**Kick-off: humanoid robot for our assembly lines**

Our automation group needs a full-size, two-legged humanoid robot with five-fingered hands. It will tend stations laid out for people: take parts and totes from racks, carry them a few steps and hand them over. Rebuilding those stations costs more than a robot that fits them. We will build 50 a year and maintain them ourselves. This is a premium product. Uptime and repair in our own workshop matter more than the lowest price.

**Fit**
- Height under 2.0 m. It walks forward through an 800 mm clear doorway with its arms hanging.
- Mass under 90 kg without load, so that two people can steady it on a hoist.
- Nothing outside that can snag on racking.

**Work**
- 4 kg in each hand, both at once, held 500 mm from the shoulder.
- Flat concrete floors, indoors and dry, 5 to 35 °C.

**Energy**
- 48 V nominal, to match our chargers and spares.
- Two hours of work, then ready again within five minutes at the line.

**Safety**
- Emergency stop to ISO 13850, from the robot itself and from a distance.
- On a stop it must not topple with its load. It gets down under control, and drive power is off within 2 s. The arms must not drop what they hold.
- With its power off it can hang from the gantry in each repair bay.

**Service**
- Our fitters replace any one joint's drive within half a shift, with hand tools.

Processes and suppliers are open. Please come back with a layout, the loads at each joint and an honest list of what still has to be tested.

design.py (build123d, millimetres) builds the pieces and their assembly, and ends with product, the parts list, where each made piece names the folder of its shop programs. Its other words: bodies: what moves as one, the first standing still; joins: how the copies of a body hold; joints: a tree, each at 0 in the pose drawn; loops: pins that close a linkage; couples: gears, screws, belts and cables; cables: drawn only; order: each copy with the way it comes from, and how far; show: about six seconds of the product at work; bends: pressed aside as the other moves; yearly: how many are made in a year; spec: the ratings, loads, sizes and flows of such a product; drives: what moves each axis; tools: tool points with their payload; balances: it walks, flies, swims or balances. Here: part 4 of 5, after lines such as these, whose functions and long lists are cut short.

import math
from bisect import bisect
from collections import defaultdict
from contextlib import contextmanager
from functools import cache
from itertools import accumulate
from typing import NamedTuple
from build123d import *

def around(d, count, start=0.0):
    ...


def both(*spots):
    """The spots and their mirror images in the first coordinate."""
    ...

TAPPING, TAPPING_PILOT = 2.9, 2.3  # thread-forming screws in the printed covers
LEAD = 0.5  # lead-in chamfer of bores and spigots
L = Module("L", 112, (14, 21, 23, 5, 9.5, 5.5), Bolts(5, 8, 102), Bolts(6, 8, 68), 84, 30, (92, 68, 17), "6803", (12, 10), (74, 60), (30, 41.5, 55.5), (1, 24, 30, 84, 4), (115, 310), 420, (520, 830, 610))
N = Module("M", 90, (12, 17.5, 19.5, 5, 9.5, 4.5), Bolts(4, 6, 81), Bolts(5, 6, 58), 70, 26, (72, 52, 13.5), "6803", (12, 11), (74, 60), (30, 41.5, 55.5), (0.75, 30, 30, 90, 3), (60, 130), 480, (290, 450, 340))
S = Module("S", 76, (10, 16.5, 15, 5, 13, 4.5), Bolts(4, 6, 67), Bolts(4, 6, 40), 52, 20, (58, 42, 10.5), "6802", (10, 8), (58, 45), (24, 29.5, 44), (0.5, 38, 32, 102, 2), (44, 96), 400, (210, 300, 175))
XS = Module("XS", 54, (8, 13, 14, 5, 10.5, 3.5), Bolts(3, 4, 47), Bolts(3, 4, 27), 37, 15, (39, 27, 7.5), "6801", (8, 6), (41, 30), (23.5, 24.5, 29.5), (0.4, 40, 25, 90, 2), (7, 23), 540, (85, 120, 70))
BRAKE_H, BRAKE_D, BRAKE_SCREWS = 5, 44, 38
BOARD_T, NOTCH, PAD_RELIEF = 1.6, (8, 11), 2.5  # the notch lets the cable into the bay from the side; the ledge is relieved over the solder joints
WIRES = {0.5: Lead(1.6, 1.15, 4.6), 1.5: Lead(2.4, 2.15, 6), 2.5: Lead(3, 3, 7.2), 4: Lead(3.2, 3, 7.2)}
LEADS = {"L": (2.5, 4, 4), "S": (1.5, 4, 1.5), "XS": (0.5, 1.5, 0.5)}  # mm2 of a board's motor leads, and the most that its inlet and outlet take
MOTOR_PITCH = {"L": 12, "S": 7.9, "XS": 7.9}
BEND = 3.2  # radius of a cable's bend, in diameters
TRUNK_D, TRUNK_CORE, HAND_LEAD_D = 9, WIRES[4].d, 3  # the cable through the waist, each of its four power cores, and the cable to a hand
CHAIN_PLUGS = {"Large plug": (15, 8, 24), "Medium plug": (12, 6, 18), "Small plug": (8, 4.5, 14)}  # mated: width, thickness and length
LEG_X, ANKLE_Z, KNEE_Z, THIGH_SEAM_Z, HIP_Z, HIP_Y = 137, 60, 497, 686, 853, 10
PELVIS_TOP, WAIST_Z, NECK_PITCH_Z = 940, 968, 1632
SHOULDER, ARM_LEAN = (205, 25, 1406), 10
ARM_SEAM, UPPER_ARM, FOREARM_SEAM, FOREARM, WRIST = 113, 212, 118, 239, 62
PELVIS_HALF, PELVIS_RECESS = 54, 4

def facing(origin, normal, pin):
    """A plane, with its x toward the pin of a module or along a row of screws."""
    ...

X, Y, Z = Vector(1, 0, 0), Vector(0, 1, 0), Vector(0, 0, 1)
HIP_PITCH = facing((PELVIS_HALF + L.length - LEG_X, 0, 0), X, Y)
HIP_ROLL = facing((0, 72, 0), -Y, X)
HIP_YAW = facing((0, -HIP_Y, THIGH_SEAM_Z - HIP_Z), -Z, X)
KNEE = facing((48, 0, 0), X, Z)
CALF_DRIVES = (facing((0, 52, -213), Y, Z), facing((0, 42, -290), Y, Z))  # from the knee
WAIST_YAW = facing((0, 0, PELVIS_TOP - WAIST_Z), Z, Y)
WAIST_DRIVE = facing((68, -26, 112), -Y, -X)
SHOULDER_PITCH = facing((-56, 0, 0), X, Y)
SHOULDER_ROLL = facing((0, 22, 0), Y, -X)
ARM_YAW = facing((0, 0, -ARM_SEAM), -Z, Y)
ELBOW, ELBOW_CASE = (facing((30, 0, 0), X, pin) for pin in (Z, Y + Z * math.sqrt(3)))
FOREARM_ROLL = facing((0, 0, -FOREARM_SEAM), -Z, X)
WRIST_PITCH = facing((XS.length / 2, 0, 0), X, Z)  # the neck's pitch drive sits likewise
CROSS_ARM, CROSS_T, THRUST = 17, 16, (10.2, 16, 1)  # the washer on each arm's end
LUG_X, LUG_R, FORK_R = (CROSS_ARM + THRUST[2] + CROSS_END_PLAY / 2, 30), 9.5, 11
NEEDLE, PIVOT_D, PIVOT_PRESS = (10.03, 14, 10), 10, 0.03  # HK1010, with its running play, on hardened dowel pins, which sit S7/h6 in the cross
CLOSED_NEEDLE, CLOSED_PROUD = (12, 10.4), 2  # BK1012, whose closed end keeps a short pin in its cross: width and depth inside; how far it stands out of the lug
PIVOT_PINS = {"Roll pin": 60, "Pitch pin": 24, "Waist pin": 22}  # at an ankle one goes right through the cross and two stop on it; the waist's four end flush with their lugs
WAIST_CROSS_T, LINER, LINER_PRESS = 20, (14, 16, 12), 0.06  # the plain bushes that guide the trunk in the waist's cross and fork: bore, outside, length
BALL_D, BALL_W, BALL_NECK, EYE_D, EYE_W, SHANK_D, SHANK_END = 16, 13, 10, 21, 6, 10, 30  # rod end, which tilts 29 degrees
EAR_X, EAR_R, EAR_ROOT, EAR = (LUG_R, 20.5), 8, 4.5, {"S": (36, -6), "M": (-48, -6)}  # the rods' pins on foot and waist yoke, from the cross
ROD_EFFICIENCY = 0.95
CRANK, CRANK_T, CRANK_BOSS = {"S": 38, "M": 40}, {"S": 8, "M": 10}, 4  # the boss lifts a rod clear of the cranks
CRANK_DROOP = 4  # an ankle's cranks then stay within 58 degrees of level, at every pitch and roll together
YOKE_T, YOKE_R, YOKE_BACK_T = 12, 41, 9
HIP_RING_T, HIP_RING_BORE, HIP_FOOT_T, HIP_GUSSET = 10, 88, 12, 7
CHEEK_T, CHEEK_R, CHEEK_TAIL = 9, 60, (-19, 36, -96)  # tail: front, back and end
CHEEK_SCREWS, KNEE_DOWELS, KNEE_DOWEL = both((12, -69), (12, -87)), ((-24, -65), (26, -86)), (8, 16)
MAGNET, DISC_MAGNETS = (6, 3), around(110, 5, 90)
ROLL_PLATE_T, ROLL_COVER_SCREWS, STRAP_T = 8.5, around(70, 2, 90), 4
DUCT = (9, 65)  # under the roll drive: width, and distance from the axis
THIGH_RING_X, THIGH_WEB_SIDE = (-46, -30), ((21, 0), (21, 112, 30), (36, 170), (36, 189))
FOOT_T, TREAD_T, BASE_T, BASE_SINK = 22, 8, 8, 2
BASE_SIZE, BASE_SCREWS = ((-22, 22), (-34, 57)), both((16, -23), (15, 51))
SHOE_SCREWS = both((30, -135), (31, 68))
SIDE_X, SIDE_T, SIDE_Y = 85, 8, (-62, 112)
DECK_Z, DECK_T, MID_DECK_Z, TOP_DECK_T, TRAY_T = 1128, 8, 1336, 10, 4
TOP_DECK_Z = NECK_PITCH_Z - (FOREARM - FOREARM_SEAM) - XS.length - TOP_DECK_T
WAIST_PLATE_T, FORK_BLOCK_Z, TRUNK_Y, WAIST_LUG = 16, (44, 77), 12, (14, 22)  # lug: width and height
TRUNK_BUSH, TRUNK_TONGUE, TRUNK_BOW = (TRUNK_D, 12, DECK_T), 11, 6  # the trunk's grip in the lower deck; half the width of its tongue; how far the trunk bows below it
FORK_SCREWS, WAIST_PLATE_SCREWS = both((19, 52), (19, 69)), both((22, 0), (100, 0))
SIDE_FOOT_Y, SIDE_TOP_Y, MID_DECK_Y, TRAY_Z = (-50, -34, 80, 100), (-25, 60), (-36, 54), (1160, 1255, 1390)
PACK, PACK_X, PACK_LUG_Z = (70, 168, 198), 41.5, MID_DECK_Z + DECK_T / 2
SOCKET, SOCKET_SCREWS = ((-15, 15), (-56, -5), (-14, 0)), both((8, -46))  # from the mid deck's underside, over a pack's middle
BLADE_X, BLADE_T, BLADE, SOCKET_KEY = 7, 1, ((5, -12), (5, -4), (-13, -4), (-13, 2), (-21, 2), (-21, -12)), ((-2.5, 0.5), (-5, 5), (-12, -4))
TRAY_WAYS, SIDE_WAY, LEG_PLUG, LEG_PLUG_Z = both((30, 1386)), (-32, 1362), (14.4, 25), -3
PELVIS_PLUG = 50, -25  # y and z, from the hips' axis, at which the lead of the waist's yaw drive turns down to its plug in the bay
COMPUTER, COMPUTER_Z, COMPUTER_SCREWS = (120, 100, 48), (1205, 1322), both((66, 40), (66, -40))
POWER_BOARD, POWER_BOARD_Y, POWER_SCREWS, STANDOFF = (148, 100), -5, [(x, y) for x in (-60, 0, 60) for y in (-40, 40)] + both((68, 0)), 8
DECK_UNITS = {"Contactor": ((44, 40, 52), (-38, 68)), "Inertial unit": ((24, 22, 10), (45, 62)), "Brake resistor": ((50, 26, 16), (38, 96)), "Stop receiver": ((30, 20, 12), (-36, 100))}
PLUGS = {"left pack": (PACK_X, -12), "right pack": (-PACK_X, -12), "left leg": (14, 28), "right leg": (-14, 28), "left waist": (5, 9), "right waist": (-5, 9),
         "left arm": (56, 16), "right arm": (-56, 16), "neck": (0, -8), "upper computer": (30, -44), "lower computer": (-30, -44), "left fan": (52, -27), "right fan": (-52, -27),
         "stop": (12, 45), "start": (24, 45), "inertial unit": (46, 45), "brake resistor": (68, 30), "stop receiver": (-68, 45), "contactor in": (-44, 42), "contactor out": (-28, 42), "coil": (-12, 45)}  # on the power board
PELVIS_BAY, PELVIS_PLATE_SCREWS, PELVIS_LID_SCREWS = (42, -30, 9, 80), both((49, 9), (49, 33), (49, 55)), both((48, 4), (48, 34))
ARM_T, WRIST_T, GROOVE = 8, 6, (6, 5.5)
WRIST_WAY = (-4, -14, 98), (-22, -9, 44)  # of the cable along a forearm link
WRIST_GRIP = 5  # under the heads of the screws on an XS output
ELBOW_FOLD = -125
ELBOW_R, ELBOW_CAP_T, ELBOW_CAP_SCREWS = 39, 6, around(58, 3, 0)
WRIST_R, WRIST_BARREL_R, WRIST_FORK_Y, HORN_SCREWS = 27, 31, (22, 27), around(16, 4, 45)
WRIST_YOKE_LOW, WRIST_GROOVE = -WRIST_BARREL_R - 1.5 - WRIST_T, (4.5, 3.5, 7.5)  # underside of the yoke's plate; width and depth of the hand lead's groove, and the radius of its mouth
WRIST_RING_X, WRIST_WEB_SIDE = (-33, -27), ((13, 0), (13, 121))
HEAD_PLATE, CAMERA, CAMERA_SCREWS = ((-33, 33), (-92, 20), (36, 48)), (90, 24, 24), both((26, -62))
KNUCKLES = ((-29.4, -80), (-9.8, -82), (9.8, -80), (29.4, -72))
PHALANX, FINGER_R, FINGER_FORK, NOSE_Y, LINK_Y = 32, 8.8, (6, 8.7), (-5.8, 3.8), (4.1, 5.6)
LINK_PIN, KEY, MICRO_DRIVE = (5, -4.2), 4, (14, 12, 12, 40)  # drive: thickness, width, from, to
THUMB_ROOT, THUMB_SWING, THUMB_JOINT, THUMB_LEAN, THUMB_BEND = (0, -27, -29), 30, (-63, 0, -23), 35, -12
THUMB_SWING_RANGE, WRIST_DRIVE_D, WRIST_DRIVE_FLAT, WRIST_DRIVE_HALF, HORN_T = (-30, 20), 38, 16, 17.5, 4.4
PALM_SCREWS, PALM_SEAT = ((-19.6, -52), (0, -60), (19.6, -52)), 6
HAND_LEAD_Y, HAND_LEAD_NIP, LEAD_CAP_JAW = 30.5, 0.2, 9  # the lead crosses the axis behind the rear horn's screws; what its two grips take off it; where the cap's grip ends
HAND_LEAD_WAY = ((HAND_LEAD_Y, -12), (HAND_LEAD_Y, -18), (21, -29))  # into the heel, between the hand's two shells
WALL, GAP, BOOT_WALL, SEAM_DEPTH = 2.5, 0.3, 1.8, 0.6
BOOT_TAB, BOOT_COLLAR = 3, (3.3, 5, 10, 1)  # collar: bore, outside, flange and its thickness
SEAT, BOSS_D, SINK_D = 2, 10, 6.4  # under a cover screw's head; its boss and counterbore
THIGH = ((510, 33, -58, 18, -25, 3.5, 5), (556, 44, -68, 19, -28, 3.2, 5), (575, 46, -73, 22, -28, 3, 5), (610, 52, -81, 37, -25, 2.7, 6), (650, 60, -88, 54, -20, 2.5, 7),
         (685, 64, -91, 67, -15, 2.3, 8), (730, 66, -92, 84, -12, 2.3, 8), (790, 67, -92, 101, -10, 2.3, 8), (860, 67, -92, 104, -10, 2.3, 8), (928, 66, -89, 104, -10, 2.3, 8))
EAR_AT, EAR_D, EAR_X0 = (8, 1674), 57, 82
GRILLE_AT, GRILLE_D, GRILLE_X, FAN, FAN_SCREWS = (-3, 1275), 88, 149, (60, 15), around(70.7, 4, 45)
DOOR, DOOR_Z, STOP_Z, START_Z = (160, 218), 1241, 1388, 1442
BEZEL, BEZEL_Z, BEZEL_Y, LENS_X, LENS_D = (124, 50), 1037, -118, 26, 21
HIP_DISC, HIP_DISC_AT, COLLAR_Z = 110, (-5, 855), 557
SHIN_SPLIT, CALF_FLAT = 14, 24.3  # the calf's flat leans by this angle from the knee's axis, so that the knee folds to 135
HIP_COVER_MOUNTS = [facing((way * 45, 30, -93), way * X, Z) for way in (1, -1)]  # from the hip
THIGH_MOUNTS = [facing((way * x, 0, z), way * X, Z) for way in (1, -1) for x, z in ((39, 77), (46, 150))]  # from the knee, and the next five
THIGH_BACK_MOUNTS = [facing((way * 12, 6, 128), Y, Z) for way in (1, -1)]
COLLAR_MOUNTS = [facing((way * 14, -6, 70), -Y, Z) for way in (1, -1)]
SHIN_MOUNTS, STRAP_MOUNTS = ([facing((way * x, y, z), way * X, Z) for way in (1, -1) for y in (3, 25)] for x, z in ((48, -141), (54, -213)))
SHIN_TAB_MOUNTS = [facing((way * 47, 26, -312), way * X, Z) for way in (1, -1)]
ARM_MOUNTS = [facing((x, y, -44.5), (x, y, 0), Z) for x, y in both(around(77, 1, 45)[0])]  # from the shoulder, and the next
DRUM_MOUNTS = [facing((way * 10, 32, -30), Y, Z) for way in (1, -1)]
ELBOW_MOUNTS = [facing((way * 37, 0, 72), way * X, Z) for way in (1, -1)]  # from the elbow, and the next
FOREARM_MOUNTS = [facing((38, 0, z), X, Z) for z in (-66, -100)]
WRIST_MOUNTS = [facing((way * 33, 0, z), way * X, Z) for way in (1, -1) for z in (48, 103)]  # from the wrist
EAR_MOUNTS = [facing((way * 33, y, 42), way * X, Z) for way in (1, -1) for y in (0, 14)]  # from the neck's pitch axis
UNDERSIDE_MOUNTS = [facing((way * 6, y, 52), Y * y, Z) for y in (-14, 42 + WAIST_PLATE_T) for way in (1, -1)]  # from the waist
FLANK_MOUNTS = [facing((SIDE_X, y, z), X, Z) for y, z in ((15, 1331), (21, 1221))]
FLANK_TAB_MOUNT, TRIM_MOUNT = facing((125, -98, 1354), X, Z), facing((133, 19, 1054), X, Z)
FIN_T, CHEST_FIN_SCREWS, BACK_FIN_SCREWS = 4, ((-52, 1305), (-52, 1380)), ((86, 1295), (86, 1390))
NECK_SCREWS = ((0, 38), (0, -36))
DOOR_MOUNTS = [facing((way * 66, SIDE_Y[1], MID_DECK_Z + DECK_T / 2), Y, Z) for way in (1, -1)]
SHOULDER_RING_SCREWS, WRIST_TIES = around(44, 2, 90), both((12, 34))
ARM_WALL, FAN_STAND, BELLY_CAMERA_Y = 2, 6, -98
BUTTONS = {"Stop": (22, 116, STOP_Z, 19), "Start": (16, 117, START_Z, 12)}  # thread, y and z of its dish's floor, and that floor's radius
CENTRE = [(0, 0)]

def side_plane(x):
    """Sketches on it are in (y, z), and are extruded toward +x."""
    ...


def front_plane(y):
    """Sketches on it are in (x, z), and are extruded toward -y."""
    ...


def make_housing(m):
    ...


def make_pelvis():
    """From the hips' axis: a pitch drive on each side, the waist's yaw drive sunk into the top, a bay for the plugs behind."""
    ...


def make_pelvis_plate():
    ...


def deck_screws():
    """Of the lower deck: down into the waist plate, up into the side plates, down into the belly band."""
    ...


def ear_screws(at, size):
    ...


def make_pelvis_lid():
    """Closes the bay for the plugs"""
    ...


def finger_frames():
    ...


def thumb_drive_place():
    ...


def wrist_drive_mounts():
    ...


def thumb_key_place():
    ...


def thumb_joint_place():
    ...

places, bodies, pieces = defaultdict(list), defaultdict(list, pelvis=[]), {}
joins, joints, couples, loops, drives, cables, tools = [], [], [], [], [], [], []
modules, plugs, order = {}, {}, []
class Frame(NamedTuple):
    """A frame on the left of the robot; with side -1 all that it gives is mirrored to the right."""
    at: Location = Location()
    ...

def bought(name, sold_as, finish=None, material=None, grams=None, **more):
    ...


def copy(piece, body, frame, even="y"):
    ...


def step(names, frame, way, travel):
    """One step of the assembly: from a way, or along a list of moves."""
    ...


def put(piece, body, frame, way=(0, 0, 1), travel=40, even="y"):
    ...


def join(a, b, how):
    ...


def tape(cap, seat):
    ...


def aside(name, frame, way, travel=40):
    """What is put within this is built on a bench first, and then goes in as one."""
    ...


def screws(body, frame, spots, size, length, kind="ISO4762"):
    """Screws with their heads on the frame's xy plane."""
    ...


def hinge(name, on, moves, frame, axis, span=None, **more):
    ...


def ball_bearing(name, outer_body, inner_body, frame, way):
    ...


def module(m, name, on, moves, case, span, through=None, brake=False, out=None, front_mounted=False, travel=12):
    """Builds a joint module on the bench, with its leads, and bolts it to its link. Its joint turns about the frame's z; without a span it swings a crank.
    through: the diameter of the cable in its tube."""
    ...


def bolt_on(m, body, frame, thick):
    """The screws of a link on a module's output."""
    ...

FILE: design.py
bought("Contactor", "DC contactor 48 V 150 A with mirror contact, coil 12 V", "black plastic", "PA6-GF30", 190)
bought("Brake resistor", "aluminium-housed brake resistor 2.2 ohm 50 W, 2 kJ a pulse", "#b08d3c paint", "aluminium", 35)
bought("Stop receiver", "radio emergency stop receiver 12 V 1 W, with a safety contact", "#2b2b2b plastic", "ABS", 15)
bought("Inertial unit", "inertial measurement unit 5 V", "#c0281e paint", "aluminium", 16)
bought("Belly camera", "stereo depth camera 5 V 3 W", "#55585c plastic", "aluminium", 75)
bought("Head camera", "depth camera 5 V 3 W", "#2b2b2b plastic", "aluminium", 72)
bought("Fan", "fan 60 x 15, 12 V 2 W", "black plastic", "PBT-GF30", 32)
bought("Stop button", "emergency stop button 22 mm, two break contacts, 24 V 2 A", "#c0281e plastic", "PA6", 35,
       threads=[{"male": True, "d": 22, "pitch": 1, "from": [0, 0, 0], "to": [0, 0, -30]}])
bought("Start button", "push button 16 mm, one make contact, 24 V 2 A", "stainless steel", "stainless steel 304", 14, threads=[{"male": True, "d": 16, "pitch": 1, "from": [0, 0, 0], "to": [0, 0, -22]}])
for title, (d, *_) in BUTTONS.items():
    bought(f"{title} nut", f"ring nut M{d} x 1", "black plastic", "PA6", threads=[{"male": False, "d": d, "pitch": 1, "from": [0, 0, 0], "to": [0, 0, 5]}])
bought("Boot collar", "flanged compression limiter {} x {}, flange {} x {}".format(*BOOT_COLLAR), "zinc steel", "steel", 1)
bought("Standoff", f"spacer 3.2 x 6 x {STANDOFF}", "white plastic", "PA6")


def cover_screws(body, frame, mounts, kind="ISO7380", length=8):
    for mount in mounts:
        screws(body, frame * mount.offset(SEAT), CENTRE, TAPPING if kind == "TAPPING" else 3, length, kind)


def needle_bushes(holder, body, frame, ways):
    for way in ways:
        join(put("Needle bush", body, frame * facing(way * (LUG_X[1] - LEAD - NEEDLE[2]), way, Z), travel=15), holder, "press")


def magnets(holder, body, frame, way):
    names = [copy("Magnet", body, frame * Pos(*spot)) for spot in DISC_MAGNETS]
    step(names, frame, way, 6)
    for name in names:
        join(name, holder, "glue")
    return names


def trunk_liner(holder, body, frame, way=(0, 0, 1)):
    join(put("Trunk liner", body, frame, way, 20), holder, "press")


def put_cross(piece, body, frame, lined=False):
    """A cross with its four washers, in the roll lugs."""
    with aside(body, frame, (0, 0, 1)):
        cross = put(piece, body, frame)
        if lined:
            trunk_liner(cross, body, frame * Pos(0, 0, -LINER[2] / 2))
        for out in (X, -X, Y, -Y):
            join(put("Thrust washer", body, frame * facing(out * CROSS_ARM, out, Z), travel=5), cross, "glue")
    return cross


def pivot_pins(piece, cross, body, frame, ways, tip):
    """Pressed into a cross from each of the ways, until their tips are so far short of its centre."""
    for way in ways:
        join(put(piece, body, frame * facing(way * tip, way, Z), travel=PIVOT_PINS[piece] + 5), cross, "press")


def stub_pins(piece, cross, cross_body, holder, body, frame, ways, tip):
    """Two short pins, guided through the lugs by the press's sleeve, and then the closed bushes over them."""
    pivot_pins(piece, cross, cross_body, frame, ways, tip)
    for way in ways:
        join(put("Closed needle bush", body, frame * facing(way * (LUG_X[1] + CLOSED_PROUD - CLOSED_NEEDLE[0]), way, Z), travel=15), holder, "press")


def rod_length(crank, pin):
    return round((crank.position - pin.position).length, 1)


def crank_ball(m, drive, way, droop):
    """The crank's frame on a drive's output, and that of the ball on it."""
    crank = drive.location * Rot(0, 0, way * (90 + droop))
    return crank, crank * Pos(CRANK[m.name], 0, CRANK_T[m.name] + CRANK_BOSS + BALL_W / 2)


def ear_ball(m, centre, way):
    return centre * facing((way * (EAR_X[1] + BALL_W / 2), *EAR[m.name]), way * X, Z).location


# Crank, ball on the crank and ball on the foot or the yoke, for each rod
ANKLE_RODS = {f"{title} ankle rod": (*crank_ball(S, drive, way, CRANK_DROOP), ear_ball(S, Pos(0, 0, ANKLE_Z - KNEE_Z), way)) for title, drive, way in zip(("Long", "Short"), CALF_DRIVES, (1, -1))}
WAIST_ROD = (*crank_ball(N, WAIST_DRIVE, 0, 0), ear_ball(N, Location(), 1))
ROD_LENGTHS = {title: rod_length(*balls) for title, (_, *balls) in {**ANKLE_RODS, "Waist rod": WAIST_ROD}.items()}


def rod(piece, name, frame, upper, lower, crank_body, base_body, way, travel):
    """A rod with its two ends, screwed together on the bench."""
    along = (lower.position - upper.position).normalized()
    with aside(name, frame, way, travel):
        put(piece, name, frame * Plane((upper.position + lower.position) / 2, z_dir=along))
        for ball, body, toward in ((upper, crank_body, along), (lower, base_body, -along)):
            axis = Plane(ball).z_dir
            eye = frame * Plane(ball.position, toward, axis - toward * axis.dot(toward))
            put("Lock nut", name, eye * facing((SHANK_END, 0, 0), X, Y), (0, 0, -1), 15)
            step([copy("Rod end", name, eye), copy("Rod ball", body, frame * ball)], eye, (-1, 0, 0), 15)
    joints.append({"name": name, "type": "ball", "on": crank_body, "moves": name, "at": (frame * upper).point(), "axis": frame.axis(*along)})
    loops.append({"between": [name, base_body], "type": "ball", "at": (frame * lower).point()})


def put_crank(piece, m, body, frame):
    with aside(f"{body} with pin", frame, (0, 0, 1), 15):
        crank = put(piece, body, frame)
        join(put(f"{piece} pin", body, frame * Pos(CRANK[m.name], 0, 0), (0, 0, -1), 32), crank, "glue")  # retaining compound
    bolt_on(m, body, frame, CRANK_T[m.name] - m.out.size)


def ear_pin(m, holder, body, frame):
    join(put("Ear pin", body, frame * facing((0, *EAR[m.name]), X, Z), travel=2 * (EAR_X[1] + BALL_W) + 10), holder, "glue")  # retaining compound


def clip(body, frame, ball, turn=0):
    put("Clip", body, frame * ball * Pos(0, 0, BALL_W / 2) * Rot(0, 0, turn), (-1, 0, 0), 12)


def chain_plug(name, piece, body, frame, a, b, flat, way, share=0.5):
    """A mated plug on the straight of a cable from a to b, where it is tied to the link. flat: the way that its broad side faces."""
    a, b, half = Vector(a), Vector(b), CHAIN_PLUGS[piece][2] / 2
    along = (b - a).normalized()
    seat = frame * Plane(a + (b - a) * share, along.cross(flat), along)
    step([copy(piece, body, seat)], frame, way, 20)
    plugs[name] = [(body, frame, tuple(a)), (body, seat, (0, 0, -half))], [(body, seat, (0, 0, half)), (body, frame, tuple(b))]


def hand_name(side):
    return "left" if side > 0 else "right"


def build_pelvis():
    """Gives the waist's yoke and cross."""
    hips, waist = Frame(Pos(0, HIP_Y, HIP_Z)), Frame(Pos(0, HIP_Y, WAIST_Z))
    pelvis = put("Pelvis", "pelvis", hips)
    for side in (1, -1):
        mouth = Frame(hips.at, side) * side_plane(PELVIS_HALF - PELVIS_RECESS) * Pos(0, LEG_PLUG_Z)
        join(grommet := put("Plug grommet", "pelvis", mouth, travel=15), pelvis, "press")
        join(put("Leg plug", "pelvis", mouth, travel=LEG_PLUG[1] + 8), grommet, "press")
    front = hips * front_plane(-L.d / 2)
    put("Pelvis plate", "pelvis", front)
    screws("pelvis", front * Pos(0, 0, 2), PELVIS_PLATE_SCREWS, 3, 8)
    module(N, "waist yaw", "pelvis", "waist", waist * WAIST_YAW, (-90, 90), TRUNK_D, travel=N.length + 10)
    chain_plug("waist yaw", "Large plug", "pelvis", hips, (0, TRUNK_CORE / 2, PELVIS_PLUG[1]), (0, *PELVIS_PLUG), Z, (0, 1, 0))
    yoke = put("Waist yoke", "waist", waist, travel=20)
    bolt_on(N, "waist", waist * WAIST_YAW, 4)
    hinge("waist roll", "waist", "waist cross", waist, (0, 1, 0), (-15, 15))
    hinge("waist pitch", "waist cross", "torso", waist, (1, 0, 0), (-10, 30))
    cross = put_cross("Waist cross", "waist cross", waist, lined=True)
    stub_pins("Waist pin", cross, "waist cross", yoke, "waist", waist, (Y, -Y), LINER[1] / 2)
    return yoke, cross


def close_pelvis():
    """Once the trunk has come down with the torso, and the plugs in the bay are made."""
    hips = Frame(Pos(0, HIP_Y, HIP_Z))
    put("Pelvis lid", "pelvis", hips, (0, 1, 0))
    cover_screws("pelvis", hips, [facing((x, L.d / 2, z), Y, Z) for x, z in PELVIS_LID_SCREWS])


def build_hip(n, hip):
    yoke, link = f"{n} hip yoke", f"{n} hip"
    case = hip * HIP_ROLL * Rot(0, 0, -90)
    put("Hip link", link, hip, even="x")
    module(L, f"{n} hip roll", yoke, link, case, (-20, 25), 7, out=hip * HIP_ROLL, front_mounted=True)
    put("Roll plate", link, case * Pos(0, 0, -L.length), (0, 0, -1))
    screws(link, case * Pos(0, 0, HIP_RING_T - 1), L.case.spots, L.case.size, 95)
    put("Hip yoke", yoke, hip, (0, -1, 0), 30, "z")
    bolt_on(L, yoke, hip * HIP_ROLL, YOKE_BACK_T)
    module(N, f"{n} hip yaw", link, f"{n} thigh", hip * HIP_YAW, (-45, 45), 7)
    chain_plug(f"{n} hip yaw", "Large plug", link, hip, (0, -HIP_Y, -DUCT[1]), (0, 60, -DUCT[1]), Z, (0, -1, 0), 0.55)
    shield = put(f"Thigh cover {n}", link, hip, (0, 0, -1), 250, "x")
    cover_screws(link, hip, HIP_COVER_MOUNTS)
    drum = case * Pos(0, 0, -L.length - ROLL_PLATE_T) * Rot(180, 0, 0)
    put("Roll cover", link, drum, travel=L.length)
    cover_screws(link, drum, [Plane((*spot, 0)) for spot in ROLL_COVER_SCREWS])
    return shield


def build_knee(n, hip, knee, ankle):
    """Gives the shin's frame."""
    thigh, shin = f"{n} thigh", f"{n} shin"
    frame = put("Thigh frame", thigh, knee, (0, 0, -1), 20)
    bolt_on(N, thigh, hip * HIP_YAW, 12)
    module(L, f"{n} knee", thigh, shin, knee * KNEE * Rot(0, 0, 45), (0, 135), 7, out=knee * KNEE)
    chain_plug(f"{n} knee", "Large plug", thigh, knee, (-8, -22, 160), (-24, -46, 86), Y, (0, -1, 0))
    outer, inner = ball_bearing("6805", thigh, shin, knee * facing((THIGH_RING_X[0], 0, 0), X, Z), (0, 0, -1))
    join(outer, frame, "glue")  # both rings: light retaining compound, which a puller breaks
    put(f"Knee collar {n}", thigh, knee, (0, -1, 0.2), 60, "x")
    cover_screws(thigh, knee, COLLAR_MOUNTS)
    with aside(shin, knee, (0, 0, -1), 70):
        fork = put("Shin frame", shin, knee, even="x")
        motors = []
        for name, (crank, _, _), drive in zip(crank_names(n), ANKLE_RODS.values(), CALF_DRIVES):
            motors.append(module(S, name, shin, name, knee * drive, None, brake=True, out=knee * crank))
            put_crank("Ankle crank", S, name, knee * crank)
        high, low = (drive.origin.Z for drive in CALF_DRIVES)
        chain_plug(f"{n} upper crank", "Large plug", shin, knee, (51.7, 0, -66), (0, 0, -118), Y, (0, 1, 0), 0.66)
        chain_plug(f"{n} lower crank", "Medium plug", shin, knee, (0, -37.5, high - 3), (0, -37.5, low + 2), Y, (0, -1, 0))
    arm_face, cheek_face = (knee * facing((way * KNEE.origin.X, 0, 0), way * X, way * Y) for way in (1, -1))
    arm = put(f"Knee arm {n}", shin, arm_face, travel=15, even="x")
    bolt_on(L, shin, knee * KNEE, CHEEK_T - 4)
    for spot in KNEE_DOWELS:
        pin = put("Knee dowel", shin, arm_face * Pos(*spot, -KNEE_DOWEL[1] / 2), travel=KNEE_DOWEL[1] + 5)
        join(pin, arm, "glue")
    join(inner, cheek_plate := put(f"Knee cheek {n}", shin, cheek_face, travel=15, even="x"), "glue")
    for plate, face in ((arm, arm_face), (cheek_plate, cheek_face)):
        screws(shin, face * Pos(0, 0, CHEEK_T - 5), CHEEK_SCREWS, 6, 16, "ISO7380")
        seat = face * Pos(0, 0, CHEEK_T)
        fixed = magnets(plate, shin, seat * Pos(0, 0, -MAGNET[1]), (0, 0, 1))
        with aside(f"{plate} disc", seat, (0, 0, 1), 10):
            loose = magnets(put("Knee disc", shin, seat, even="x"), shin, seat, (0, 0, -1))
        for pair in zip(loose, fixed):
            join(*pair, "magnet")  # 8 N a pair, for a disc of 125 g
    parallel_drives(f"{n} ankle pitch", f"{n} ankle roll", motors, S)
    return fork


def crank_names(n):
    return [f"{n} upper crank", f"{n} lower crank"]


def build_foot(n, knee, ankle, fork):
    shin, cross, foot = f"{n} shin", f"{n} ankle cross", f"{n} foot"
    sole_top = ankle * Pos(0, 0, TREAD_T + FOOT_T - ANKLE_Z)
    with aside(foot, ankle, [(0, BALL_W + 3, 0), (0, 0, -280)]):
        plate = put("Foot plate", foot, sole_top * Pos(0, 0, -FOOT_T), even="x")
        put("Shoe", foot, sole_top, even="x")
        screws(foot, sole_top * Pos(0, 0, -4) * Rot(0, 180, 0), SHOE_SCREWS, TAPPING, 13, "TAPPING")
        with aside(f"{n} ankle", ankle, (0, 0, 1), 70):
            needle_bushes(base := put("Ankle base", foot, ankle, even="x"), foot, ankle, (Y, -Y))
            spider = put_cross("Cross", cross, ankle)
            pivot_pins("Roll pin", spider, cross, ankle, [-Y], -PIVOT_PINS["Roll pin"] / 2)
            ear_pin(S, base, foot, ankle)
            for crank, (title, (_, upper, lower)) in zip(crank_names(n), ANKLE_RODS.items()):
                rod(title, f"{n} {title.lower()}", knee, upper, lower, crank, foot, tuple(Plane(lower).z_dir), 20)
                clip(foot, knee, lower)
        screws(foot, sole_top * Pos(0, 0, BASE_T - BASE_SINK), BASE_SCREWS, 5, 20)
        for pad in ("Tread", "Heel"):
            join(put(pad, foot, sole_top * Pos(0, 0, -FOOT_T - TREAD_T), (0, 0, -1), 10, "x"), plate, "glue")
    stub_pins("Pitch pin", spider, cross, fork, shin, ankle, (X, -X), PIVOT_D / 2)
    for crank, (_, upper, _) in zip(crank_names(n), ANKLE_RODS.values()):
        clip(crank, knee, upper, 180)
    hinge(f"{n} ankle pitch", shin, cross, ankle, (1, 0, 0), (-35, 45))
    hinge(f"{n} ankle roll", cross, foot, ankle, (0, 1, 0), (-20, 20))

def cover_leg(n, knee):
    thigh, shin = f"{n} thigh", f"{n} shin"
    put("Thigh front", thigh, knee, (0, -1, 0), 100, "x")
    put("Thigh back", thigh, knee, (0, 1, 0), 60, "x")
    cover_screws(thigh, knee, THIGH_MOUNTS + THIGH_BACK_MOUNTS)
    with aside(f"{n} shin cover", knee, (0, -1, 0), 90):
        put("Shin front", shin, knee, even="x")
        for way in (1, -1):
            x, _, z = STRAP_MOUNTS[0].origin
            put("Shin strap", shin, knee * facing((way * (x - STRAP_T), SHIN_SPLIT, z), way * X, Y), (0, 0, -1), 15)
        cover_screws(shin, knee, STRAP_MOUNTS[::2], length=6)
    put("Shin back", shin, knee, (0, 1, 0), 90, "x")
    cover_screws(shin, knee, SHIN_MOUNTS)
    cover_screws(shin, knee, STRAP_MOUNTS[1::2], length=6)
    cover_screws(shin, knee, SHIN_TAB_MOUNTS, "TAPPING", 9.5)


def leg_frames(side):
    return [Frame(Pos(LEG_X, y, z), side) for y, z in ((HIP_Y, HIP_Z), (0, KNEE_Z), (0, ANKLE_Z))]


def build_leg(side):
    n, (hip, knee, ankle) = hand_name(side), leg_frames(side)
    module(L, f"{n} hip pitch", "pelvis", f"{n} hip yoke", hip * HIP_PITCH, (-110, 30), 7)
    with aside(f"{n} leg", hip, (1, 0, 0), 100):
        shield = build_hip(n, hip)
        fork = build_knee(n, hip, knee, ankle)
        build_foot(n, knee, ankle, fork)
        cover_leg(n, knee)
    bolt_on(L, f"{n} hip yoke", hip * HIP_PITCH, YOKE_T)
    chain_plug(f"{n} hip roll", "Large plug", f"{n} hip yoke", hip, (-10, 0, 0), (46, 0, 0), Y, (1, 0, 0), 0.4)
    disc = hip * side_plane(max(row[1] for row in THIGH) - 1.2) * Pos(HIP_DISC_AT[0] - HIP_Y, HIP_DISC_AT[1] - HIP_Z)
    tape(put("Hip disc", f"{n} hip", disc, travel=15), shield)


def parallel_drives(pitch, roll, motors, m):
    """Two cranks that pitch a cross together and roll it against each other. Each axis names one motor, but is rated for both, at the middle of its range"""
    for name, other, motor, lever in ((pitch, roll, motors[0], abs(EAR[m.name][0])), (roll, pitch, motors[1], EAR_X[1] + BALL_W / 2)):
        ratio = lever / CRANK[m.name]
        rated, peak = (round(2 * ROD_EFFICIENCY * ratio * torque) for torque in m.torque)
        drives.append({"joint": name, "by": motor, "with": other, "rated": rated, "peak": peak, "speed": round(m.speed / max(ratio, 1)), "brake": m is S})


def build_torso(yoke, cross):
    world, waist, torso = Frame(), Frame(Pos(0, HIP_Y, WAIST_Z)), "torso"
    plate_back = WAIST_DRIVE.origin.Y + N.length + WAIST_PLATE_T
    with aside("torso frame", waist, (0, 0, 1), 40):
        fork = put("Waist fork", torso, waist)
        for z, way in ((FORK_BLOCK_Z[0], -1), (FORK_BLOCK_Z[1] - LINER[2], 1)):
            trunk_liner(fork, torso, waist * Pos(0, TRUNK_Y, z), (0, 0, way))
        put("Waist plate", torso, waist, (0, 1, 0))
        screws(torso, waist * facing((0, plate_back, 0), Y, -X), FORK_SCREWS, 8, 30, "ISO7380")
        motors = []
        for side in (1, -1):
            half, name = Frame(waist.at, side), f"{hand_name(side)} waist crank"
            motors.append(module(N, name, torso, name, half * WAIST_DRIVE, None))
            put_crank("Waist crank", N, name, half * WAIST_ROD[0])
            chain_plug(name, "Medium plug", torso, Frame(side=side), (3.5, 4, 1134), (13, 4, 1080), X, (0, 0, 1), 0.5)
        with aside("upper frame", world, (0, 0, 1), 20):
            on_waist, under_sides, _ = deck_screws()
            lower = put("Lower deck", torso, world * Pos(0, 0, DECK_Z))
            join(put("Trunk bush", torso, world * facing((0, HIP_Y + TRUNK_Y, DECK_Z), -Z, X), travel=12), lower, "press")
            for x in (SIDE_X - SIDE_T, -SIDE_X):
                plate = put("Side plate", torso, world * side_plane(x), (0, 1, 0))
                join(put("Plate grommet", torso, Frame(side=1 if x > 0 else -1) * side_plane(SIDE_X) * Pos(*SIDE_WAY), travel=12), plate, "press")
            screws(torso, world * Pos(0, 0, DECK_Z) * Rot(0, 180, 0), under_sides[:4], 5, 18)
        screws(torso, world * Pos(0, 0, DECK_Z + DECK_T - 4), on_waist, 6, 14, "ISO7380")
        screws(torso, world * Pos(0, 0, DECK_Z - WAIST_LUG[1]) * Rot(0, 180, 0), under_sides[4:], 5, 40)
        deck = world * Pos(0, 0, MID_DECK_Z + DECK_T)
        with aside("power deck", world, (0, 1, 0), 180):
            put("Mid deck", torso, deck * Pos(0, 0, -DECK_T))
            for x in (PACK_X, -PACK_X):
                under = deck * Pos(x, 0, -DECK_T)
                step([copy("Pack socket", torso, under), *(copy("Pack blade", torso, under * Pos(pole, 0, 0)) for pole in (BLADE_X, -BLADE_X))], world, (0, 0, -1), 20)
                screws(torso, deck * Pos(x, 0, 0), SOCKET_SCREWS, 3, 14)
            board = deck * Pos(0, POWER_BOARD_Y, STANDOFF)
            step([copy("Standoff", torso, board * Pos(*spot, -STANDOFF)) for spot in POWER_SCREWS], world, (0, 0, 1), 10)
            put("Power board", torso, board)
            screws(torso, board * Pos(0, 0, BOARD_T), POWER_SCREWS, 3, 16)
            for title, (size, at) in DECK_UNITS.items():
                put(title, torso, deck * Pos(*at))
                screws(torso, deck * Pos(0, 0, 2), ear_screws(at, size[0]), 3, 8)
        for side in (1, -1):
            screws(torso, Frame(side=side) * side_plane(SIDE_X), [(y, MID_DECK_Z + DECK_T / 2) for y in MID_DECK_Y], 4, 16)
        put("Top deck", torso, world * Pos(0, 0, TOP_DECK_Z))
        screws(torso, world * Pos(0, 0, TOP_DECK_Z + TOP_DECK_T), both(*((SIDE_X - SIDE_T / 2, y) for y in SIDE_TOP_Y)), 5, 20, "ISO7380")
        tray = world * front_plane(SIDE_Y[0])
        sheet = put("Computer tray", torso, tray)
        for spot in TRAY_WAYS:
            join(put("Tray grommet", torso, tray * Pos(*spot, TRAY_T), travel=8), sheet, "press")
        screws(torso, tray * Pos(0, 0, TRAY_T), both(*((SIDE_X - SIDE_T / 2, z) for z in TRAY_Z)), 4, 12)
        for z in COMPUTER_Z:
            put("Computer", torso, tray * Pos(0, z, TRAY_T))
            screws(torso, tray * Pos(0, z, TRAY_T + 2), COMPUTER_SCREWS, 4, 6)
    stub_pins("Waist pin", cross, "waist cross", fork, torso, waist, (X, -X), LINER[1] / 2)
    for side in (1, -1):
        half, name = Frame(waist.at, side), hand_name(side)
        rod("Waist rod", f"{name} waist rod", half, *WAIST_ROD[1:], f"{name} waist crank", "waist", (0, -1, 0), 40)
        clip(f"{name} waist crank", half, WAIST_ROD[1], 180)
    ear_pin(N, yoke, "waist", waist)
    for side in (1, -1):
        clip("waist", Frame(waist.at, side), WAIST_ROD[2], -90)
    parallel_drives("waist pitch", "waist roll", motors, N)

    put("Underside front", torso, waist, (0, -1, 0), 80)
    put("Underside back", torso, waist, (0, 1, 0), 90)
    cover_screws(torso, waist, UNDERSIDE_MOUNTS)
    with aside("belly band", world, (0, -1, 0), 190):
        band = put("Belly front", torso, world)
        camera = world * facing((0, BELLY_CAMERA_Y, BEZEL_Z), Y, X)
        put("Belly camera", torso, camera)
        screws(torso, camera * Pos(0, 0, 2), ear_screws((0, 0), CAMERA[0]), TAPPING, 9.5, "TAPPING")
    put("Belly back", torso, world, (0, 1, 0), 90)
    screws(torso, world * Pos(0, 0, DECK_Z + DECK_T), deck_screws()[2], TAPPING, 16, "TAPPING")
    for side in (1, -1):
        half, name = Frame(side=side), hand_name(side)
        join(put(f"Side trim {name}", torso, half, (1, 0, -0.2), 70, "x"), band, "glue")
        cover_screws(torso, half, [TRIM_MOUNT], "TAPPING", 9.5)
        shoulder = half * Pos(*SHOULDER)
        module(S, f"{name} shoulder pitch", torso, f"{name} shoulder", shoulder * SHOULDER_PITCH, (-170, 60), 5, brake=True)
        pack = half * Pos(PACK_X, SIDE_Y[1], DECK_Z + DECK_T)
        put("Battery pack", torso, pack, (0, 1, 0), PACK[1] + 10, "x")
        screws(torso, pack * facing((0, 3, PACK_LUG_Z - DECK_Z - DECK_T), Y, X), CENTRE, 4, 10)

    neck = world * Pos(0, 0, NECK_PITCH_Z)
    yaw = neck * Pos(0, 0, FOREARM_SEAM - FOREARM)
    module(XS, "neck yaw", torso, "neck", yaw, (-70, 70), 4)
    put("Neck cover", torso, world, travel=90)
    tabs = world * Pos(0, 0, TOP_DECK_Z + TOP_DECK_T + BOOT_TAB)
    step([copy("Boot collar", torso, tabs * Pos(*spot)) for spot in NECK_SCREWS], world, (0, 0, 1), 8)
    screws(torso, tabs * Pos(0, 0, BOOT_COLLAR[3]), NECK_SCREWS, 3, 10)
    with aside("chest", world, (0, -1, 0), 200):
        chest = put("Chest", torso, world)
        join(put("Neckline front", torso, world, travel=100), chest, "glue")
        for side in (1, -1):
            join(put(f"Chest bracket {hand_name(side)}", torso, world, (0, 1, 0), 200), chest, "glue")
    with aside("back shell", world, (0, 1, 0), 140):
        back = put("Back shell", torso, world)
        join(put("Neckline back", torso, world, travel=70), back, "glue")
        for side in (1, -1):
            join(put(f"Back bracket {hand_name(side)}", torso, world, (0, -1, 0), 140), back, "glue")
        for title, (_, y, z, _) in BUTTONS.items():
            put(f"{title} button", torso, world * facing((0, y, z), Y, Z))
            put(f"{title} nut", torso, world * facing((0, y - WALL, z), -Y, Z), travel=130)
    put("Battery door", torso, world, (0, 1, 0))
    cover_screws(torso, world, DOOR_MOUNTS)
    for side in (1, -1):
        half, name = Frame(side=side), hand_name(side)
        screws(torso, half * side_plane(SIDE_X + FIN_T), CHEST_FIN_SCREWS + BACK_FIN_SCREWS, 3, 10)
        chain_plug(f"{name} fan", "Small plug", torso, half, (110, -33, 1362), (132, -10, 1325), X, (1, 0, 0))
        with aside(f"{name} flank", half, (1, 0, 0), 80):
            panel = put(f"Flank panel {name}", torso, half, even="x")
            grille = half * side_plane(GRILLE_X) * Pos(*GRILLE_AT)
            join(put("Grille", torso, grille, travel=15), panel, "glue")
            put("Fan", torso, grille * Pos(0, 0, -FAN_STAND - FAN[1]), (0, 0, -1))
            screws(torso, grille * Pos(0, 0, -FAN_STAND - FAN[1]) * Rot(180, 0, 0), FAN_SCREWS, TAPPING, 22, "TAPPING")
        cover_screws(torso, half, FLANK_MOUNTS)
        cover_screws(torso, half, [FLANK_TAB_MOUNT], "TAPPING", 9.5)

    with aside("neck bracket", neck, (0, 0, 1), 90):
        put("Forearm link", "neck", neck * Rot(180, 0, 0))
        chain_plug("neck pitch", "Small plug", "neck", neck * Rot(180, 0, 0), *WRIST_WAY, Y, (0, -1, 0))
    bolt_on(XS, "neck", yaw, 7)
    module(XS, "neck pitch", "neck", "head", neck * Rot(180, 0, 0) * WRIST_PITCH, (-30, 30), 3, out=neck * WRIST_PITCH)
    put("Head frame", "head", neck, (1, 0, 0), 10)
    bolt_on(XS, "head", neck * WRIST_PITCH, WRIST_GRIP)
    put("Head camera", "head", neck * Pos(0, 0, HEAD_PLATE[2][1]), (0, -1, 0.3), 60)
    screws("head", neck * Pos(0, 0, HEAD_PLATE[2][1] + 2), CAMERA_SCREWS, 3, 8)
    with aside("head cover", neck, [(0, -30, 0), (0, 0, 190)]):
        skull = put("Head shell", "head", neck)
        join(put("Visor", "head", neck, (0, -1, 0.6), 120), skull, "glue")
    cover_screws("head", neck, EAR_MOUNTS)
    for side in (1, -1):
        tape(put("Ear", "head", Frame(side=side) * side_plane(EAR_X0) * Pos(*EAR_AT), travel=10), skull)


def arm_frames(side):
    shoulder = Frame(Pos(*SHOULDER), side)
    arm = shoulder * Rot(0, -ARM_LEAN, 0)
    return [shoulder, *(arm * Pos(0, 0, -drop) for drop in accumulate((0, UPPER_ARM, FOREARM, WRIST)))]


def build_upper_arm(n, arm, elbow):
    upper, lower, twist = f"{n} upper arm", f"{n} elbow", arm * facing(ARM_YAW.origin, -Z, X)
    put("Shoulder link", upper, arm, even="x")
    module(S, f"{n} arm yaw", upper, lower, arm * ARM_YAW, (-90, 90), 5, brake=True, out=twist)
    chain_plug(f"{n} arm yaw", "Medium plug", upper, arm, (0, 47, 0), (0, 43, -42), X, (0, 1, 0))
    put(f"Upper arm cover {n}", upper, arm, (0, 0, -1), 100, "x")
    cover_screws(upper, arm, ARM_MOUNTS)
    with aside(f"{n} upper arm link", elbow, (0, 0, -1), 15):
        put("Upper arm link", lower, elbow)
        chain_plug(f"{n} elbow", "Medium plug", lower, elbow, (-4, 16, 78), (-29, 23.5, 41), Y, (0, 1, 0), 0.42)
        sleeve = put(f"Elbow cover {n}", lower, elbow, travel=80, even="x")
        cover_screws(lower, elbow, ELBOW_MOUNTS)
    bolt_on(S, lower, twist, ARM_T)
    join(put("Elbow guard", lower, elbow, [(0, 0, -35), (0, -50, 0)], even="x"), sleeve, "glue")
    module(S, f"{n} elbow", lower, f"{n} forearm", elbow * ELBOW_CASE, (ELBOW_FOLD, 0), 5, brake=True, out=elbow * ELBOW)


def build_forearm(n, elbow, wrist):
    fore, twist, cuff = f"{n} forearm", f"{n} lower forearm", f"{n} wrist"
    put("Elbow link", fore, elbow, (1, 0, 0), 80)
    bolt_on(S, fore, elbow * ELBOW, ARM_T)
    put("Elbow cap", fore, elbow * ELBOW.offset(ARM_T), travel=10)
    cover_screws(fore, elbow * ELBOW.offset(ARM_T), [Plane((*spot, 0)) for spot in ELBOW_CAP_SCREWS])
    module(XS, f"{n} forearm roll", fore, twist, elbow * FOREARM_ROLL, (-90, 90), 4)
    chain_plug(f"{n} forearm roll", "Medium plug", fore, elbow, (35.2, 0, -49), (0, 0, -47), Z, (0, 1, 0))
    put(f"Forearm cover {n}", fore, elbow, (0, 0, -1), 100, "x")
    cover_screws(fore, elbow, FOREARM_MOUNTS)
    link = put("Forearm link", twist, wrist, (0, 0, -1), 15)
    bolt_on(XS, twist, elbow * FOREARM_ROLL, 7)
    module(XS, f"{n} wrist pitch", twist, cuff, wrist * WRIST_PITCH, (-60, 60), HAND_LEAD_D)
    chain_plug(f"{n} wrist pitch", "Small plug", twist, wrist, *WRIST_WAY, Y, (0, -1, 0))
    put(f"Wrist back {n}", twist, wrist, (0, 1, 0), 60, "x")
    put(f"Wrist front {n}", twist, wrist, (0, -1, 0), 60, "x")
    cover_screws(twist, wrist, WRIST_MOUNTS)
    cover_screws(twist, wrist, [facing((x, 0.1, z), Y, Z) for x, z in WRIST_TIES], "TAPPING", 9.5)
    fork = put("Wrist yoke", cuff, wrist, (1, 0, 0), 70)
    bolt_on(XS, cuff, wrist * WRIST_PITCH, WRIST_GRIP)
    tape(put("Wrist cap", cuff, wrist * WRIST_PITCH.offset(WRIST_T), travel=10), fork)
    tape(put("Wrist cap", twist, wrist * facing((WRIST_RING_X[0], 0, 0), -X, Z), travel=10), link)
    return fork


def build_arm(side):
    n, (shoulder, arm, elbow, wrist, hand) = hand_name(side), arm_frames(side)
    yoke, upper, roll = f"{n} shoulder", f"{n} upper arm", arm * facing(SHOULDER_ROLL.origin, Y, Z)
    put("Shoulder yoke", yoke, shoulder, (1, 0, 0), 15, "z")
    bolt_on(S, yoke, shoulder * SHOULDER_PITCH, S.out.size)
    module(S, f"{n} shoulder roll", yoke, upper, shoulder * SHOULDER_ROLL, (ARM_LEAN - 130, ARM_LEAN + 10), 5, brake=True, out=roll)
    chain_plug(f"{n} shoulder roll", "Medium plug", yoke, shoulder, (-49.3, -46, 0), (6, -46, 0), Y, (0, -1, 0), 0.48)
    face = shoulder * front_plane(SHOULDER_ROLL.origin.Y - S.length - ARM_T)
    ring = put("Shoulder ring", yoke, face, travel=20)
    cover_screws(yoke, face, [Plane((*spot, -0.4)) for spot in SHOULDER_RING_SCREWS])
    tape(put("Shoulder cap", yoke, face * Pos(0, 0, 3.5), travel=10), ring)
    with aside(f"{n} arm", arm, [(0, 5, 0), (0, 0, -70), (120, 0, 0)]):
        build_upper_arm(n, arm, elbow)
        build_hand(n, hand, f"{n} wrist", build_forearm(n, elbow, wrist))
    bolt_on(S, upper, roll, ARM_T)
    put("Shoulder drum", upper, arm, (0, 1, 0), 100, "x")
    cover_screws(upper, arm, DRUM_MOUNTS)


def micro_drive(name, on, moves, frame, span, way, travel, turned=0):
    case, output = copy("Finger drive", on, frame), copy("Finger drive output", moves, frame * Rot(0, turned, 0))
    step([case, output], frame, way, travel)
    hinge(name, on, moves, frame, (0, 1, 0), span)
    drives.append({"joint": name, "by": [case, output], "rated": 0.6, "peak": 1.2, "speed": 150, "brake": False})
    return case, output


def finger_key(body, frame, link):
    join(put("Finger key", body, Frame(frame.place("x")) * facing((-KEY / 2, 0, 0), X, -Z), (0, -1, 0), 20), link, "glue")


def build_finger(name, palm, frame):
    first, tip, link = f"{name} phalanx", f"{name} tip", f"{name} link"
    (x, z), joint = LINK_PIN, frame * Pos(0, 0, -PHALANX)
    with aside(name, frame, (1, 0, 0), 25):
        micro_drive(name, palm, first, frame, (0, 80), (0, 0, 1), 10)
        put("Finger link", link, frame * facing((x, LINK_Y[0], z), Y, (-2 * x, 0, -PHALANX)), travel=10)
        with aside(tip, frame, (0, -1, 0), 20):
            end = put("Fingertip", tip, joint)
            join(put("Link pin", tip, joint * facing((-x, LINK_Y[1] + 0.1 - 10, z), Y, Z), travel=12), end, "glue")
        phalanx = put("Phalanx", first, frame, (1, 0, 0), 25)
        finger_key(first, frame, phalanx)
        join(put("Joint pin", first, joint * facing((0, -8, 0), Y, Z), travel=20), phalanx, "glue")
    hinge(tip, first, tip, joint, (0, 1, 0))
    hinge(link, palm, link, frame * Pos(x, sum(LINK_Y) / 2, z), (0, 1, 0))
    loops.append({"between": [link, tip], "at": joint.point(-x, sum(LINK_Y) / 2, z), "axis": joint.axis(0, 1, 0)})


def build_hand(n, hand, cuff, fork):
    palm, thumb, tip = f"{n} hand", f"{n} thumb", f"{n} thumb tip"
    with aside(palm, hand, (0, 0, -1), 40):
        inside = put(f"Palm {n}", palm, hand, even="x")
        case, horns = copy("Wrist drive", palm, hand), copy("Wrist horns", cuff, hand)
        step([case, horns], hand, (1, 0, 0), 30)
        cover_screws(palm, hand, wrist_drive_mounts(), length=10)
        for title, place in zip(("index", "middle", "ring", "little"), finger_frames()):
            build_finger(f"{n} {title}", palm, (hand * place).unmirrored())
        with aside(f"{n} hand back", hand, (1, 0, 0), 30):
            back = put(f"Hand back {n}", palm, hand, even="x")
            join(put("Hand controller", palm, hand * Pos(10.5, 3.5, -34), (-1, 0, 0), 20), back, "glue")
        cover_screws(palm, hand, [facing((-PALM_SEAT, y, z), -X, Z) for y, z in PALM_SCREWS], "TAPPING", 16)
        root = hand * Pos(*THUMB_ROOT) * Rot(0, 0, THUMB_SWING)
        with aside(thumb, hand, (0, -1, 0), 50):
            base, joint = put("Thumb", thumb, root), (root * thumb_joint_place()).unmirrored()
            motor, _ = micro_drive(tip, thumb, tip, joint, (-50, 20), (0, 0, -1), 45, THUMB_BEND)
            join(motor, base, "glue")
            finger_key(tip, joint * Rot(0, THUMB_BEND, 0), put("Thumb tip", tip, joint * Rot(0, THUMB_BEND, 0), (0, 0, -1), 20))
            motor, _ = micro_drive(f"{n} thumb swing", palm, thumb, hand * thumb_drive_place(), THUMB_SWING_RANGE, (0, 0, 1), 25, -THUMB_SWING)
            finger_key(thumb, root * thumb_key_place(), base)
        join(motor, inside, "glue")
    for way, cap in ((1, "Lead cap"), (-1, "Horn cap")):
        screws(cuff, hand * facing((0, way * WRIST_FORK_Y[1], 0), way * Y, X), HORN_SCREWS, 3, 8, "ISO7380")
        tape(put(cap, cuff, hand * facing((0, way * WRIST_FORK_Y[1], 0), way * Y, X), travel=10, even="x"), fork)
    hinge(f"{n} wrist deviation", cuff, palm, hand, (0, 1, 0), (-35, 35))
    drives.append({"joint": f"{n} wrist deviation", "by": [case, horns], "rated": 5, "peak": 11, "speed": 300, "brake": False})
    tools.append({"on": f"Palm {n}-1", "at": hand.point(-30, 0, -70), "payload_kg": 4})


waist_joint = build_pelvis()
for way in (1, -1):
    build_leg(way)
build_torso(*waist_joint)
close_pelvis()
for way in (1, -1):
    build_arm(way)


# ---------------------------------------------------------------- Cables


def cable(d, *runs, finish="black rubber"):
    """A cable round corners, which are rounded. Each run is a body, a frame and corners in that frame."""
    corners = [(body, Vector(frame.point(*spot))) for body, frame, *spots in runs for spot in spots]
    legs = [b - a for (_, a), (_, b) in zip(corners, corners[1:])]
    wanted = [0, *(BEND * d * math.tan(math.radians(a.get_angle(b)) / 2) for a, b in zip(legs, legs[1:])), 0]
    share = [1, *(leg.length / max(a + b, leg.length) for leg, a, b in zip(legs, wanted, wanted[1:])), 1]
    way = []
    for k, (body, corner) in enumerate(corners):
        for leg, sign in [(legs[i].normalized(), sign) for i, sign in ((k - 1, -1), (k, 1)) if 0 <= i < len(legs)]:
            point = corner + leg * sign * wanted[k] * min(share[k:k + 2])
            if not way or (point - way[-1][1]).length > 1:
                way.append((body, point, leg))
    cables.append({"d": d, "finish": finish, "through": [[body, [round(v, 2) for v in point], [round(v, 3) for v in leg]] for body, point, leg in way]})


def leaving(name, *more):
    """From a module's board through its cable tube."""
    m, _, turning, case = modules[name]
    return turning, case, (0, 0, m.board_z - BOARD_T), *((0, 0, z) for z in more)


def plugged(d, name, before, after):
    """A cable in two lengths, with the plug of that name between them."""
    cable(d, *before, *plugs[name][0])
    cable(d, *plugs[name][1], *after)


def at_notch(d, name, out):
    """Into a module from the side, from a corner so far outside it, to the supply's holes on the board's rim."""
    m, fixed, _, case = modules[name]
    z = m.board_z - BOARD_T - d / 2 - 0.2
    return fixed, case, (m.d / 2 + out, 0, z), (m.rim, 0, z)


def at_cover(name, way=1):
    """Between a module's board and the bore of its cover."""
    m, fixed, _, case = modules[name]
    return fixed, case, (way * m.tube[0] / 2, 0, m.board_z - BOARD_T - 2)


def plug(name, *more):
    """On the power board, and straight up or down from there."""
    return "torso", Frame(Pos(0, POWER_BOARD_Y, MID_DECK_Z + DECK_T + STANDOFF) * Pos(*PLUGS[name])), *((0, 0, z) for z in (BOARD_T * (more[0] > 0), *more))


def wire_modules():
    for name, (m, fixed, _, case) in modules.items():
        winding, pitch = sum(m.stator[:2]) / 4 / m.rim, MOTOR_PITCH[m.board]
        for x, y in m.leads[0][1]:
            cable(WIRES[LEADS[m.board][0]].d, (fixed, case, (winding * x, winding * y, m.levels[2]), (x, y, m.board_z)), finish="#c0281e rubber")
        if m is S:  # all of these have a brake
            for x, y in m.on_rim(180, -1.5 * pitch, 1.5 * pitch):
                cable(1, (fixed, case, (*(v * BRAKE_D / 2 / m.rim for v in (x, y)), m.levels[3] - 1.5), (x, y, m.board_z)))

def wire_leg(side):
    n, (hip, knee, _) = hand_name(side), leg_frames(side)
    (upper, lower), socket, way_out = crank_names(n), PELVIS_HALF - PELVIS_RECESS, Frame(Pos(0, HIP_Y, HIP_Z + LEG_PLUG_Z), side)
    cable(7, ("pelvis", way_out, (socket, 0, 0)), at_cover(f"{n} hip pitch"))
    cable(7, leaving(f"{n} hip pitch"), plugs[f"{n} hip roll"][0][1])
    cable(7, *plugs[f"{n} hip roll"][1], (f"{n} hip yoke", hip, (42, 34, 0), (11, 50, 0), (11, 66, 0), (0, 82, 0)), leaving(f"{n} hip roll"))
    plugged(7, f"{n} hip yaw", [at_cover(f"{n} hip yaw")], [at_notch(7, f"{n} hip roll", DUCT[1] - L.d / 2)])
    plugged(7, f"{n} knee", [leaving(f"{n} hip yaw"), (f"{n} thigh", knee, (0, 0, 176))], [at_notch(7, f"{n} knee", 10)])
    plugged(7, upper, [leaving(f"{n} knee"), (f"{n} shin", knee, (57, 0, 0), (57, 0, -24), (51.7, 0, -40))], [(f"{n} shin", knee, (0, -33, -146), (0, -33, CALF_DRIVES[0].origin.Z - 1)), at_cover(upper)])
    plugged(5, lower, [at_cover(upper, -1)], [at_cover(lower)])


def wire_arm(side):
    n, (shoulder, arm, elbow, wrist, hand) = hand_name(side), arm_frames(side)
    cable(5, plug(f"{n} arm", SHOULDER[2] - MID_DECK_Z - DECK_T - STANDOFF), ("torso", shoulder, (SIDE_X - SIDE_T - 6 - SHOULDER[0], 0, 0)), at_cover(f"{n} shoulder pitch"))
    plugged(5, f"{n} shoulder roll", [leaving(f"{n} shoulder pitch"), (f"{n} shoulder", shoulder, (-48.8, 0, 0))], [at_cover(f"{n} shoulder roll", -1)])
    plugged(5, f"{n} arm yaw", [leaving(f"{n} shoulder roll")], [(f"{n} upper arm", arm, (0, -5, -41.5)), at_cover(f"{n} arm yaw", -1)])
    plugged(5, f"{n} elbow", [leaving(f"{n} arm yaw"), (f"{n} elbow", elbow, (0, 0, 88))], [at_notch(5, f"{n} elbow", 3)])
    plugged(5, f"{n} forearm roll", [leaving(f"{n} elbow"), (f"{n} forearm", elbow, (38, 0, 0), (35.2, 0, -24))], [at_cover(f"{n} forearm roll")])
    plugged(4, f"{n} wrist pitch", [leaving(f"{n} forearm roll"), (f"{n} lower forearm", wrist, (0, 0, 113))], [at_notch(4, f"{n} wrist pitch", 4)])
    # The hand's lead goes round under the yoke's edge, and crosses the wrist's second axis between its grips in the rear cap and in the heel.
    x, y, z = 31.3, HAND_LEAD_Y, WRIST_YOKE_LOW - HAND_LEAD_D / 2 - 0.2
    cable(HAND_LEAD_D, leaving(f"{n} wrist pitch"), (f"{n} wrist", wrist, (32.5, 0, 0), (x, 0, -20), (x, 0, z), (x, y, z), (0, y, z), (0, y, LEAD_CAP_JAW - WRIST)),
          (f"{n} hand", hand, *((0, *spot) for spot in HAND_LEAD_WAY), (9, 16, -35)))
    root = hand * Pos(*THUMB_ROOT) * Rot(0, 0, THUMB_SWING)
    for k, finish in ((-0.6, "#c0281e rubber"), (0.6, "black rubber")):  # out and back; the encoders' cores run with them
        for y, z in KNUCKLES:
            cable(1.1, (f"{n} hand", hand, (9, 0.45 * y + k, z + MICRO_DRIVE[3] + 2.5), (7.2, 0.83 * y + k, z + MICRO_DRIVE[3] + 0.4)), finish=finish)
        cable(1.1, (f"{n} hand", hand, (9, 8 + k, -26), (7, 8 + k, THUMB_ROOT[2])), finish=finish)
        cable(1.1, (f"{n} hand", hand, (9, -12, k - 34), (7.5, -19, k - 34), (-1, -20, k - 34)), (f"{n} thumb", root, (-7, 0, k - 5), (-41, 0, k - 5)), finish=finish)
        cable(1.1, (f"{n} hand", hand, (9, 17.5 + k, -26), (3, 16.6 + k, -19)), finish=finish)  # to the wrist's servo


def wire_trunk():
    """The trunk, and its cores where they leave the jacket: up to the power board's two leg outlets, and down to the right leg's plug and, by way of the waist's yaw drive, the left's."""
    waist, hips, case, r = Frame(Pos(0, HIP_Y, WAIST_Z)), Frame(Pos(0, HIP_Y, HIP_Z)), modules["waist yaw"][3], TRUNK_CORE / 2
    (low, high), deck, board = FORK_BLOCK_Z, DECK_Z - WAIST_Z, MID_DECK_Z + DECK_T + STANDOFF - WAIST_Z
    top, end, socket, under = board - 28, 22, PELVIS_HALF - PELVIS_RECESS - LEG_PLUG[1], N.board_z - BOARD_T - r - 0.2
    cable(TRUNK_D, ("torso", waist, (0, TRUNK_Y, top), (0, TRUNK_Y, deck - 8), (0, TRUNK_Y + TRUNK_BOW, (deck + high) / 2), (0, TRUNK_Y + 2, high), (0, TRUNK_Y - 2, low), (0, 2, 10)),
          ("waist", waist, (0, 0, -10)), ("pelvis", hips, (0, 0, end)))
    # Plus and minus: the side of the jacket's middle, the heights of the two bends under the power board, and the angle at which a core passes the jacket in the drive's cover
    for k, (way, bends, angle, finish) in enumerate(((1, (10, 10), 16, "#c0281e rubber"), (-1, (3.5, 11), 52, "black rubber"))):
        x, y = PLUGS["left leg"][0] + way * BLADE_X, PLUGS["left leg"][1] + POWER_BOARD_Y - HIP_Y
        for side in (1, -1):
            cable(TRUNK_CORE, ("torso", Frame(waist.at, side), (x, y, board), (x, y, board - bends[0]), *((r, TRUNK_Y + way * r, z) for z in (board - bends[1], top))), finish=finish)
        (v, u), z = around(TRUNK_D + TRUNK_CORE + 0.4, 1, angle)[0], LEG_PLUG_Z - way * r
        before, after = ([(body, frame * Pos(way * r, 0, 0), spot) for body, frame, spot in run] for run in plugs["waist yaw"])
        inlet, outlet = (("pelvis", case, (v, side * u, under - 1.8), (*pads[k], under)) for side, (_, pads) in zip((1, -1), N.leads[1:]))
        cable(TRUNK_CORE, ("pelvis", hips, (way * r, -r, end), (way * r, -r, z), (-socket, -r, z)), finish=finish)
        cable(TRUNK_CORE, ("pelvis", hips, (way * r, r, end)), *before, finish=finish)
        cable(TRUNK_CORE, *after, ("pelvis", hips, (way * r, PELVIS_PLUG[0], LEG_PLUG_Z), (-u, v, LEG_PLUG_Z)), inlet, finish=finish)
        cable(TRUNK_CORE, ("pelvis", hips, (socket, r, z), (u, v, z)), outlet, finish=finish)


def wire_torso():
    world, top = Frame(), COMPUTER_Z[1] + COMPUTER[1] / 2
    deep = MID_DECK_Z + DECK_T + STANDOFF
    for side in (1, -1):
        n, half = hand_name(side), Frame(side=side)
        for pole, finish in ((-BLADE_X, "#c0281e rubber"), (BLADE_X, "black rubber")):
            body, pads, *ends = plug(f"{n} pack", MID_DECK_Z + BLADE[3][1] - deep)
            cable(5, (body, pads * Pos(pole, 0, 0), *ends), finish=finish)
        plugged(5, f"{n} waist crank", [plug(f"{n} waist", -6), ("torso", half, (3.5, 4, 1330))], [at_notch(5, f"{n} waist crank", 16)])
        plugged(2.5, f"{n} fan", [plug(f"{n} fan", 11)], [("torso", half, (132, -6, GRILLE_AT[1] + FAN[0] / 2))])
    cable(4, plug("neck", 70), ("torso", world, (0, 0, TOP_DECK_Z - 5)), at_cover("neck yaw"))
    neck = Frame(Pos(0, 0, NECK_PITCH_Z) * Rot(180, 0, 0))
    plugged(4, "neck pitch", [leaving("neck yaw"), ("neck", neck, (0, 0, 113))], [at_notch(4, "neck pitch", 4)])
    cable(3, leaving("neck pitch"), ("head", Frame(Pos(0, 0, NECK_PITCH_Z)), (46, 0, 0), (46, -25, 22), (40, -45, 60), (38, HEAD_PLATE[1][0] + CAMERA[2], 60)))
    cable(5, plug("upper computer", 34), ("torso", world, (30, -90, 1386), (30, -92, top)))
    cable(5, plug("lower computer", 34), ("torso", world, (-30, -84, 1386), (-74, -84, 1380), (-74, -84, COMPUTER_Z[0]), (-COMPUTER[0] / 2, -84, COMPUTER_Z[0])))
    cable(5, ("torso", world, (0, -80, COMPUTER_Z[1] - COMPUTER[1] / 2), (0, -80, COMPUTER_Z[0] + COMPUTER[1] / 2)), finish="#2a5caa rubber")
    cable(4, ("torso", world, (COMPUTER[0] / 2, -84, COMPUTER_Z[1]), (74, -84, COMPUTER_Z[1]), (74, -84, 1150), (30, -86, 1100), (30, -86, BEZEL_Z + CAMERA[1] / 2)))
    for name, d, length in (("Stop", 4, 30), ("Start", 2.5, 22)):
        _, y, z, _ = BUTTONS[name]
        cable(d, plug(name.lower(), STOP_Z - deep), ("torso", world, (0, 82, z - 12 * (name == "Start")), (0, y - length, z)))
    for name, d, rise in (("Inertial unit", 3, 22), ("Brake resistor", 4, 36), ("Stop receiver", 2.5, 28)):
        (_, _, high), (x, y) = DECK_UNITS[name]
        aside_x = PLUGS[name.lower()][0]
        cable(d, plug(name.lower(), rise), ("torso", world, *[(aside_x, y, deep + rise)] * (abs(aside_x - x) > 10), (x, y, deep + rise), (x, y, deep - STANDOFF + high)))
    (wide, _, high), at = DECK_UNITS["Contactor"]
    for name, x in (("contactor in", -8), ("contactor out", 8)):
        cable(6, plug(name, 66), ("torso", world * Pos(*at), (x, 0, deep + 66), (x, 0, deep - STANDOFF + high)), finish="#c0281e rubber")
    cable(3, plug("coil", 20), ("torso", world * Pos(*at), (32, 0, deep + 20), (wide / 2, 0, deep + 20)))


wire_modules()
wire_trunk()
wire_torso()
for way in (1, -1):
    wire_leg(way)
    wire_arm(way)


def copies(piece, shape):
    return [place * shape for place in places[piece]]


if __name__ == "__main__":
    assembly = Compound(children=[
        *copies("Pelvis", make_pelvis()),  # Pelvis
        *copies("Pelvis plate", make_pelvis_plate()),  # Pelvis plate
        *copies("Pelvis lid", make_pelvis_lid()),  # Pelvis lid
        *copies("Housing M", make_housing(N)),  # Housing M
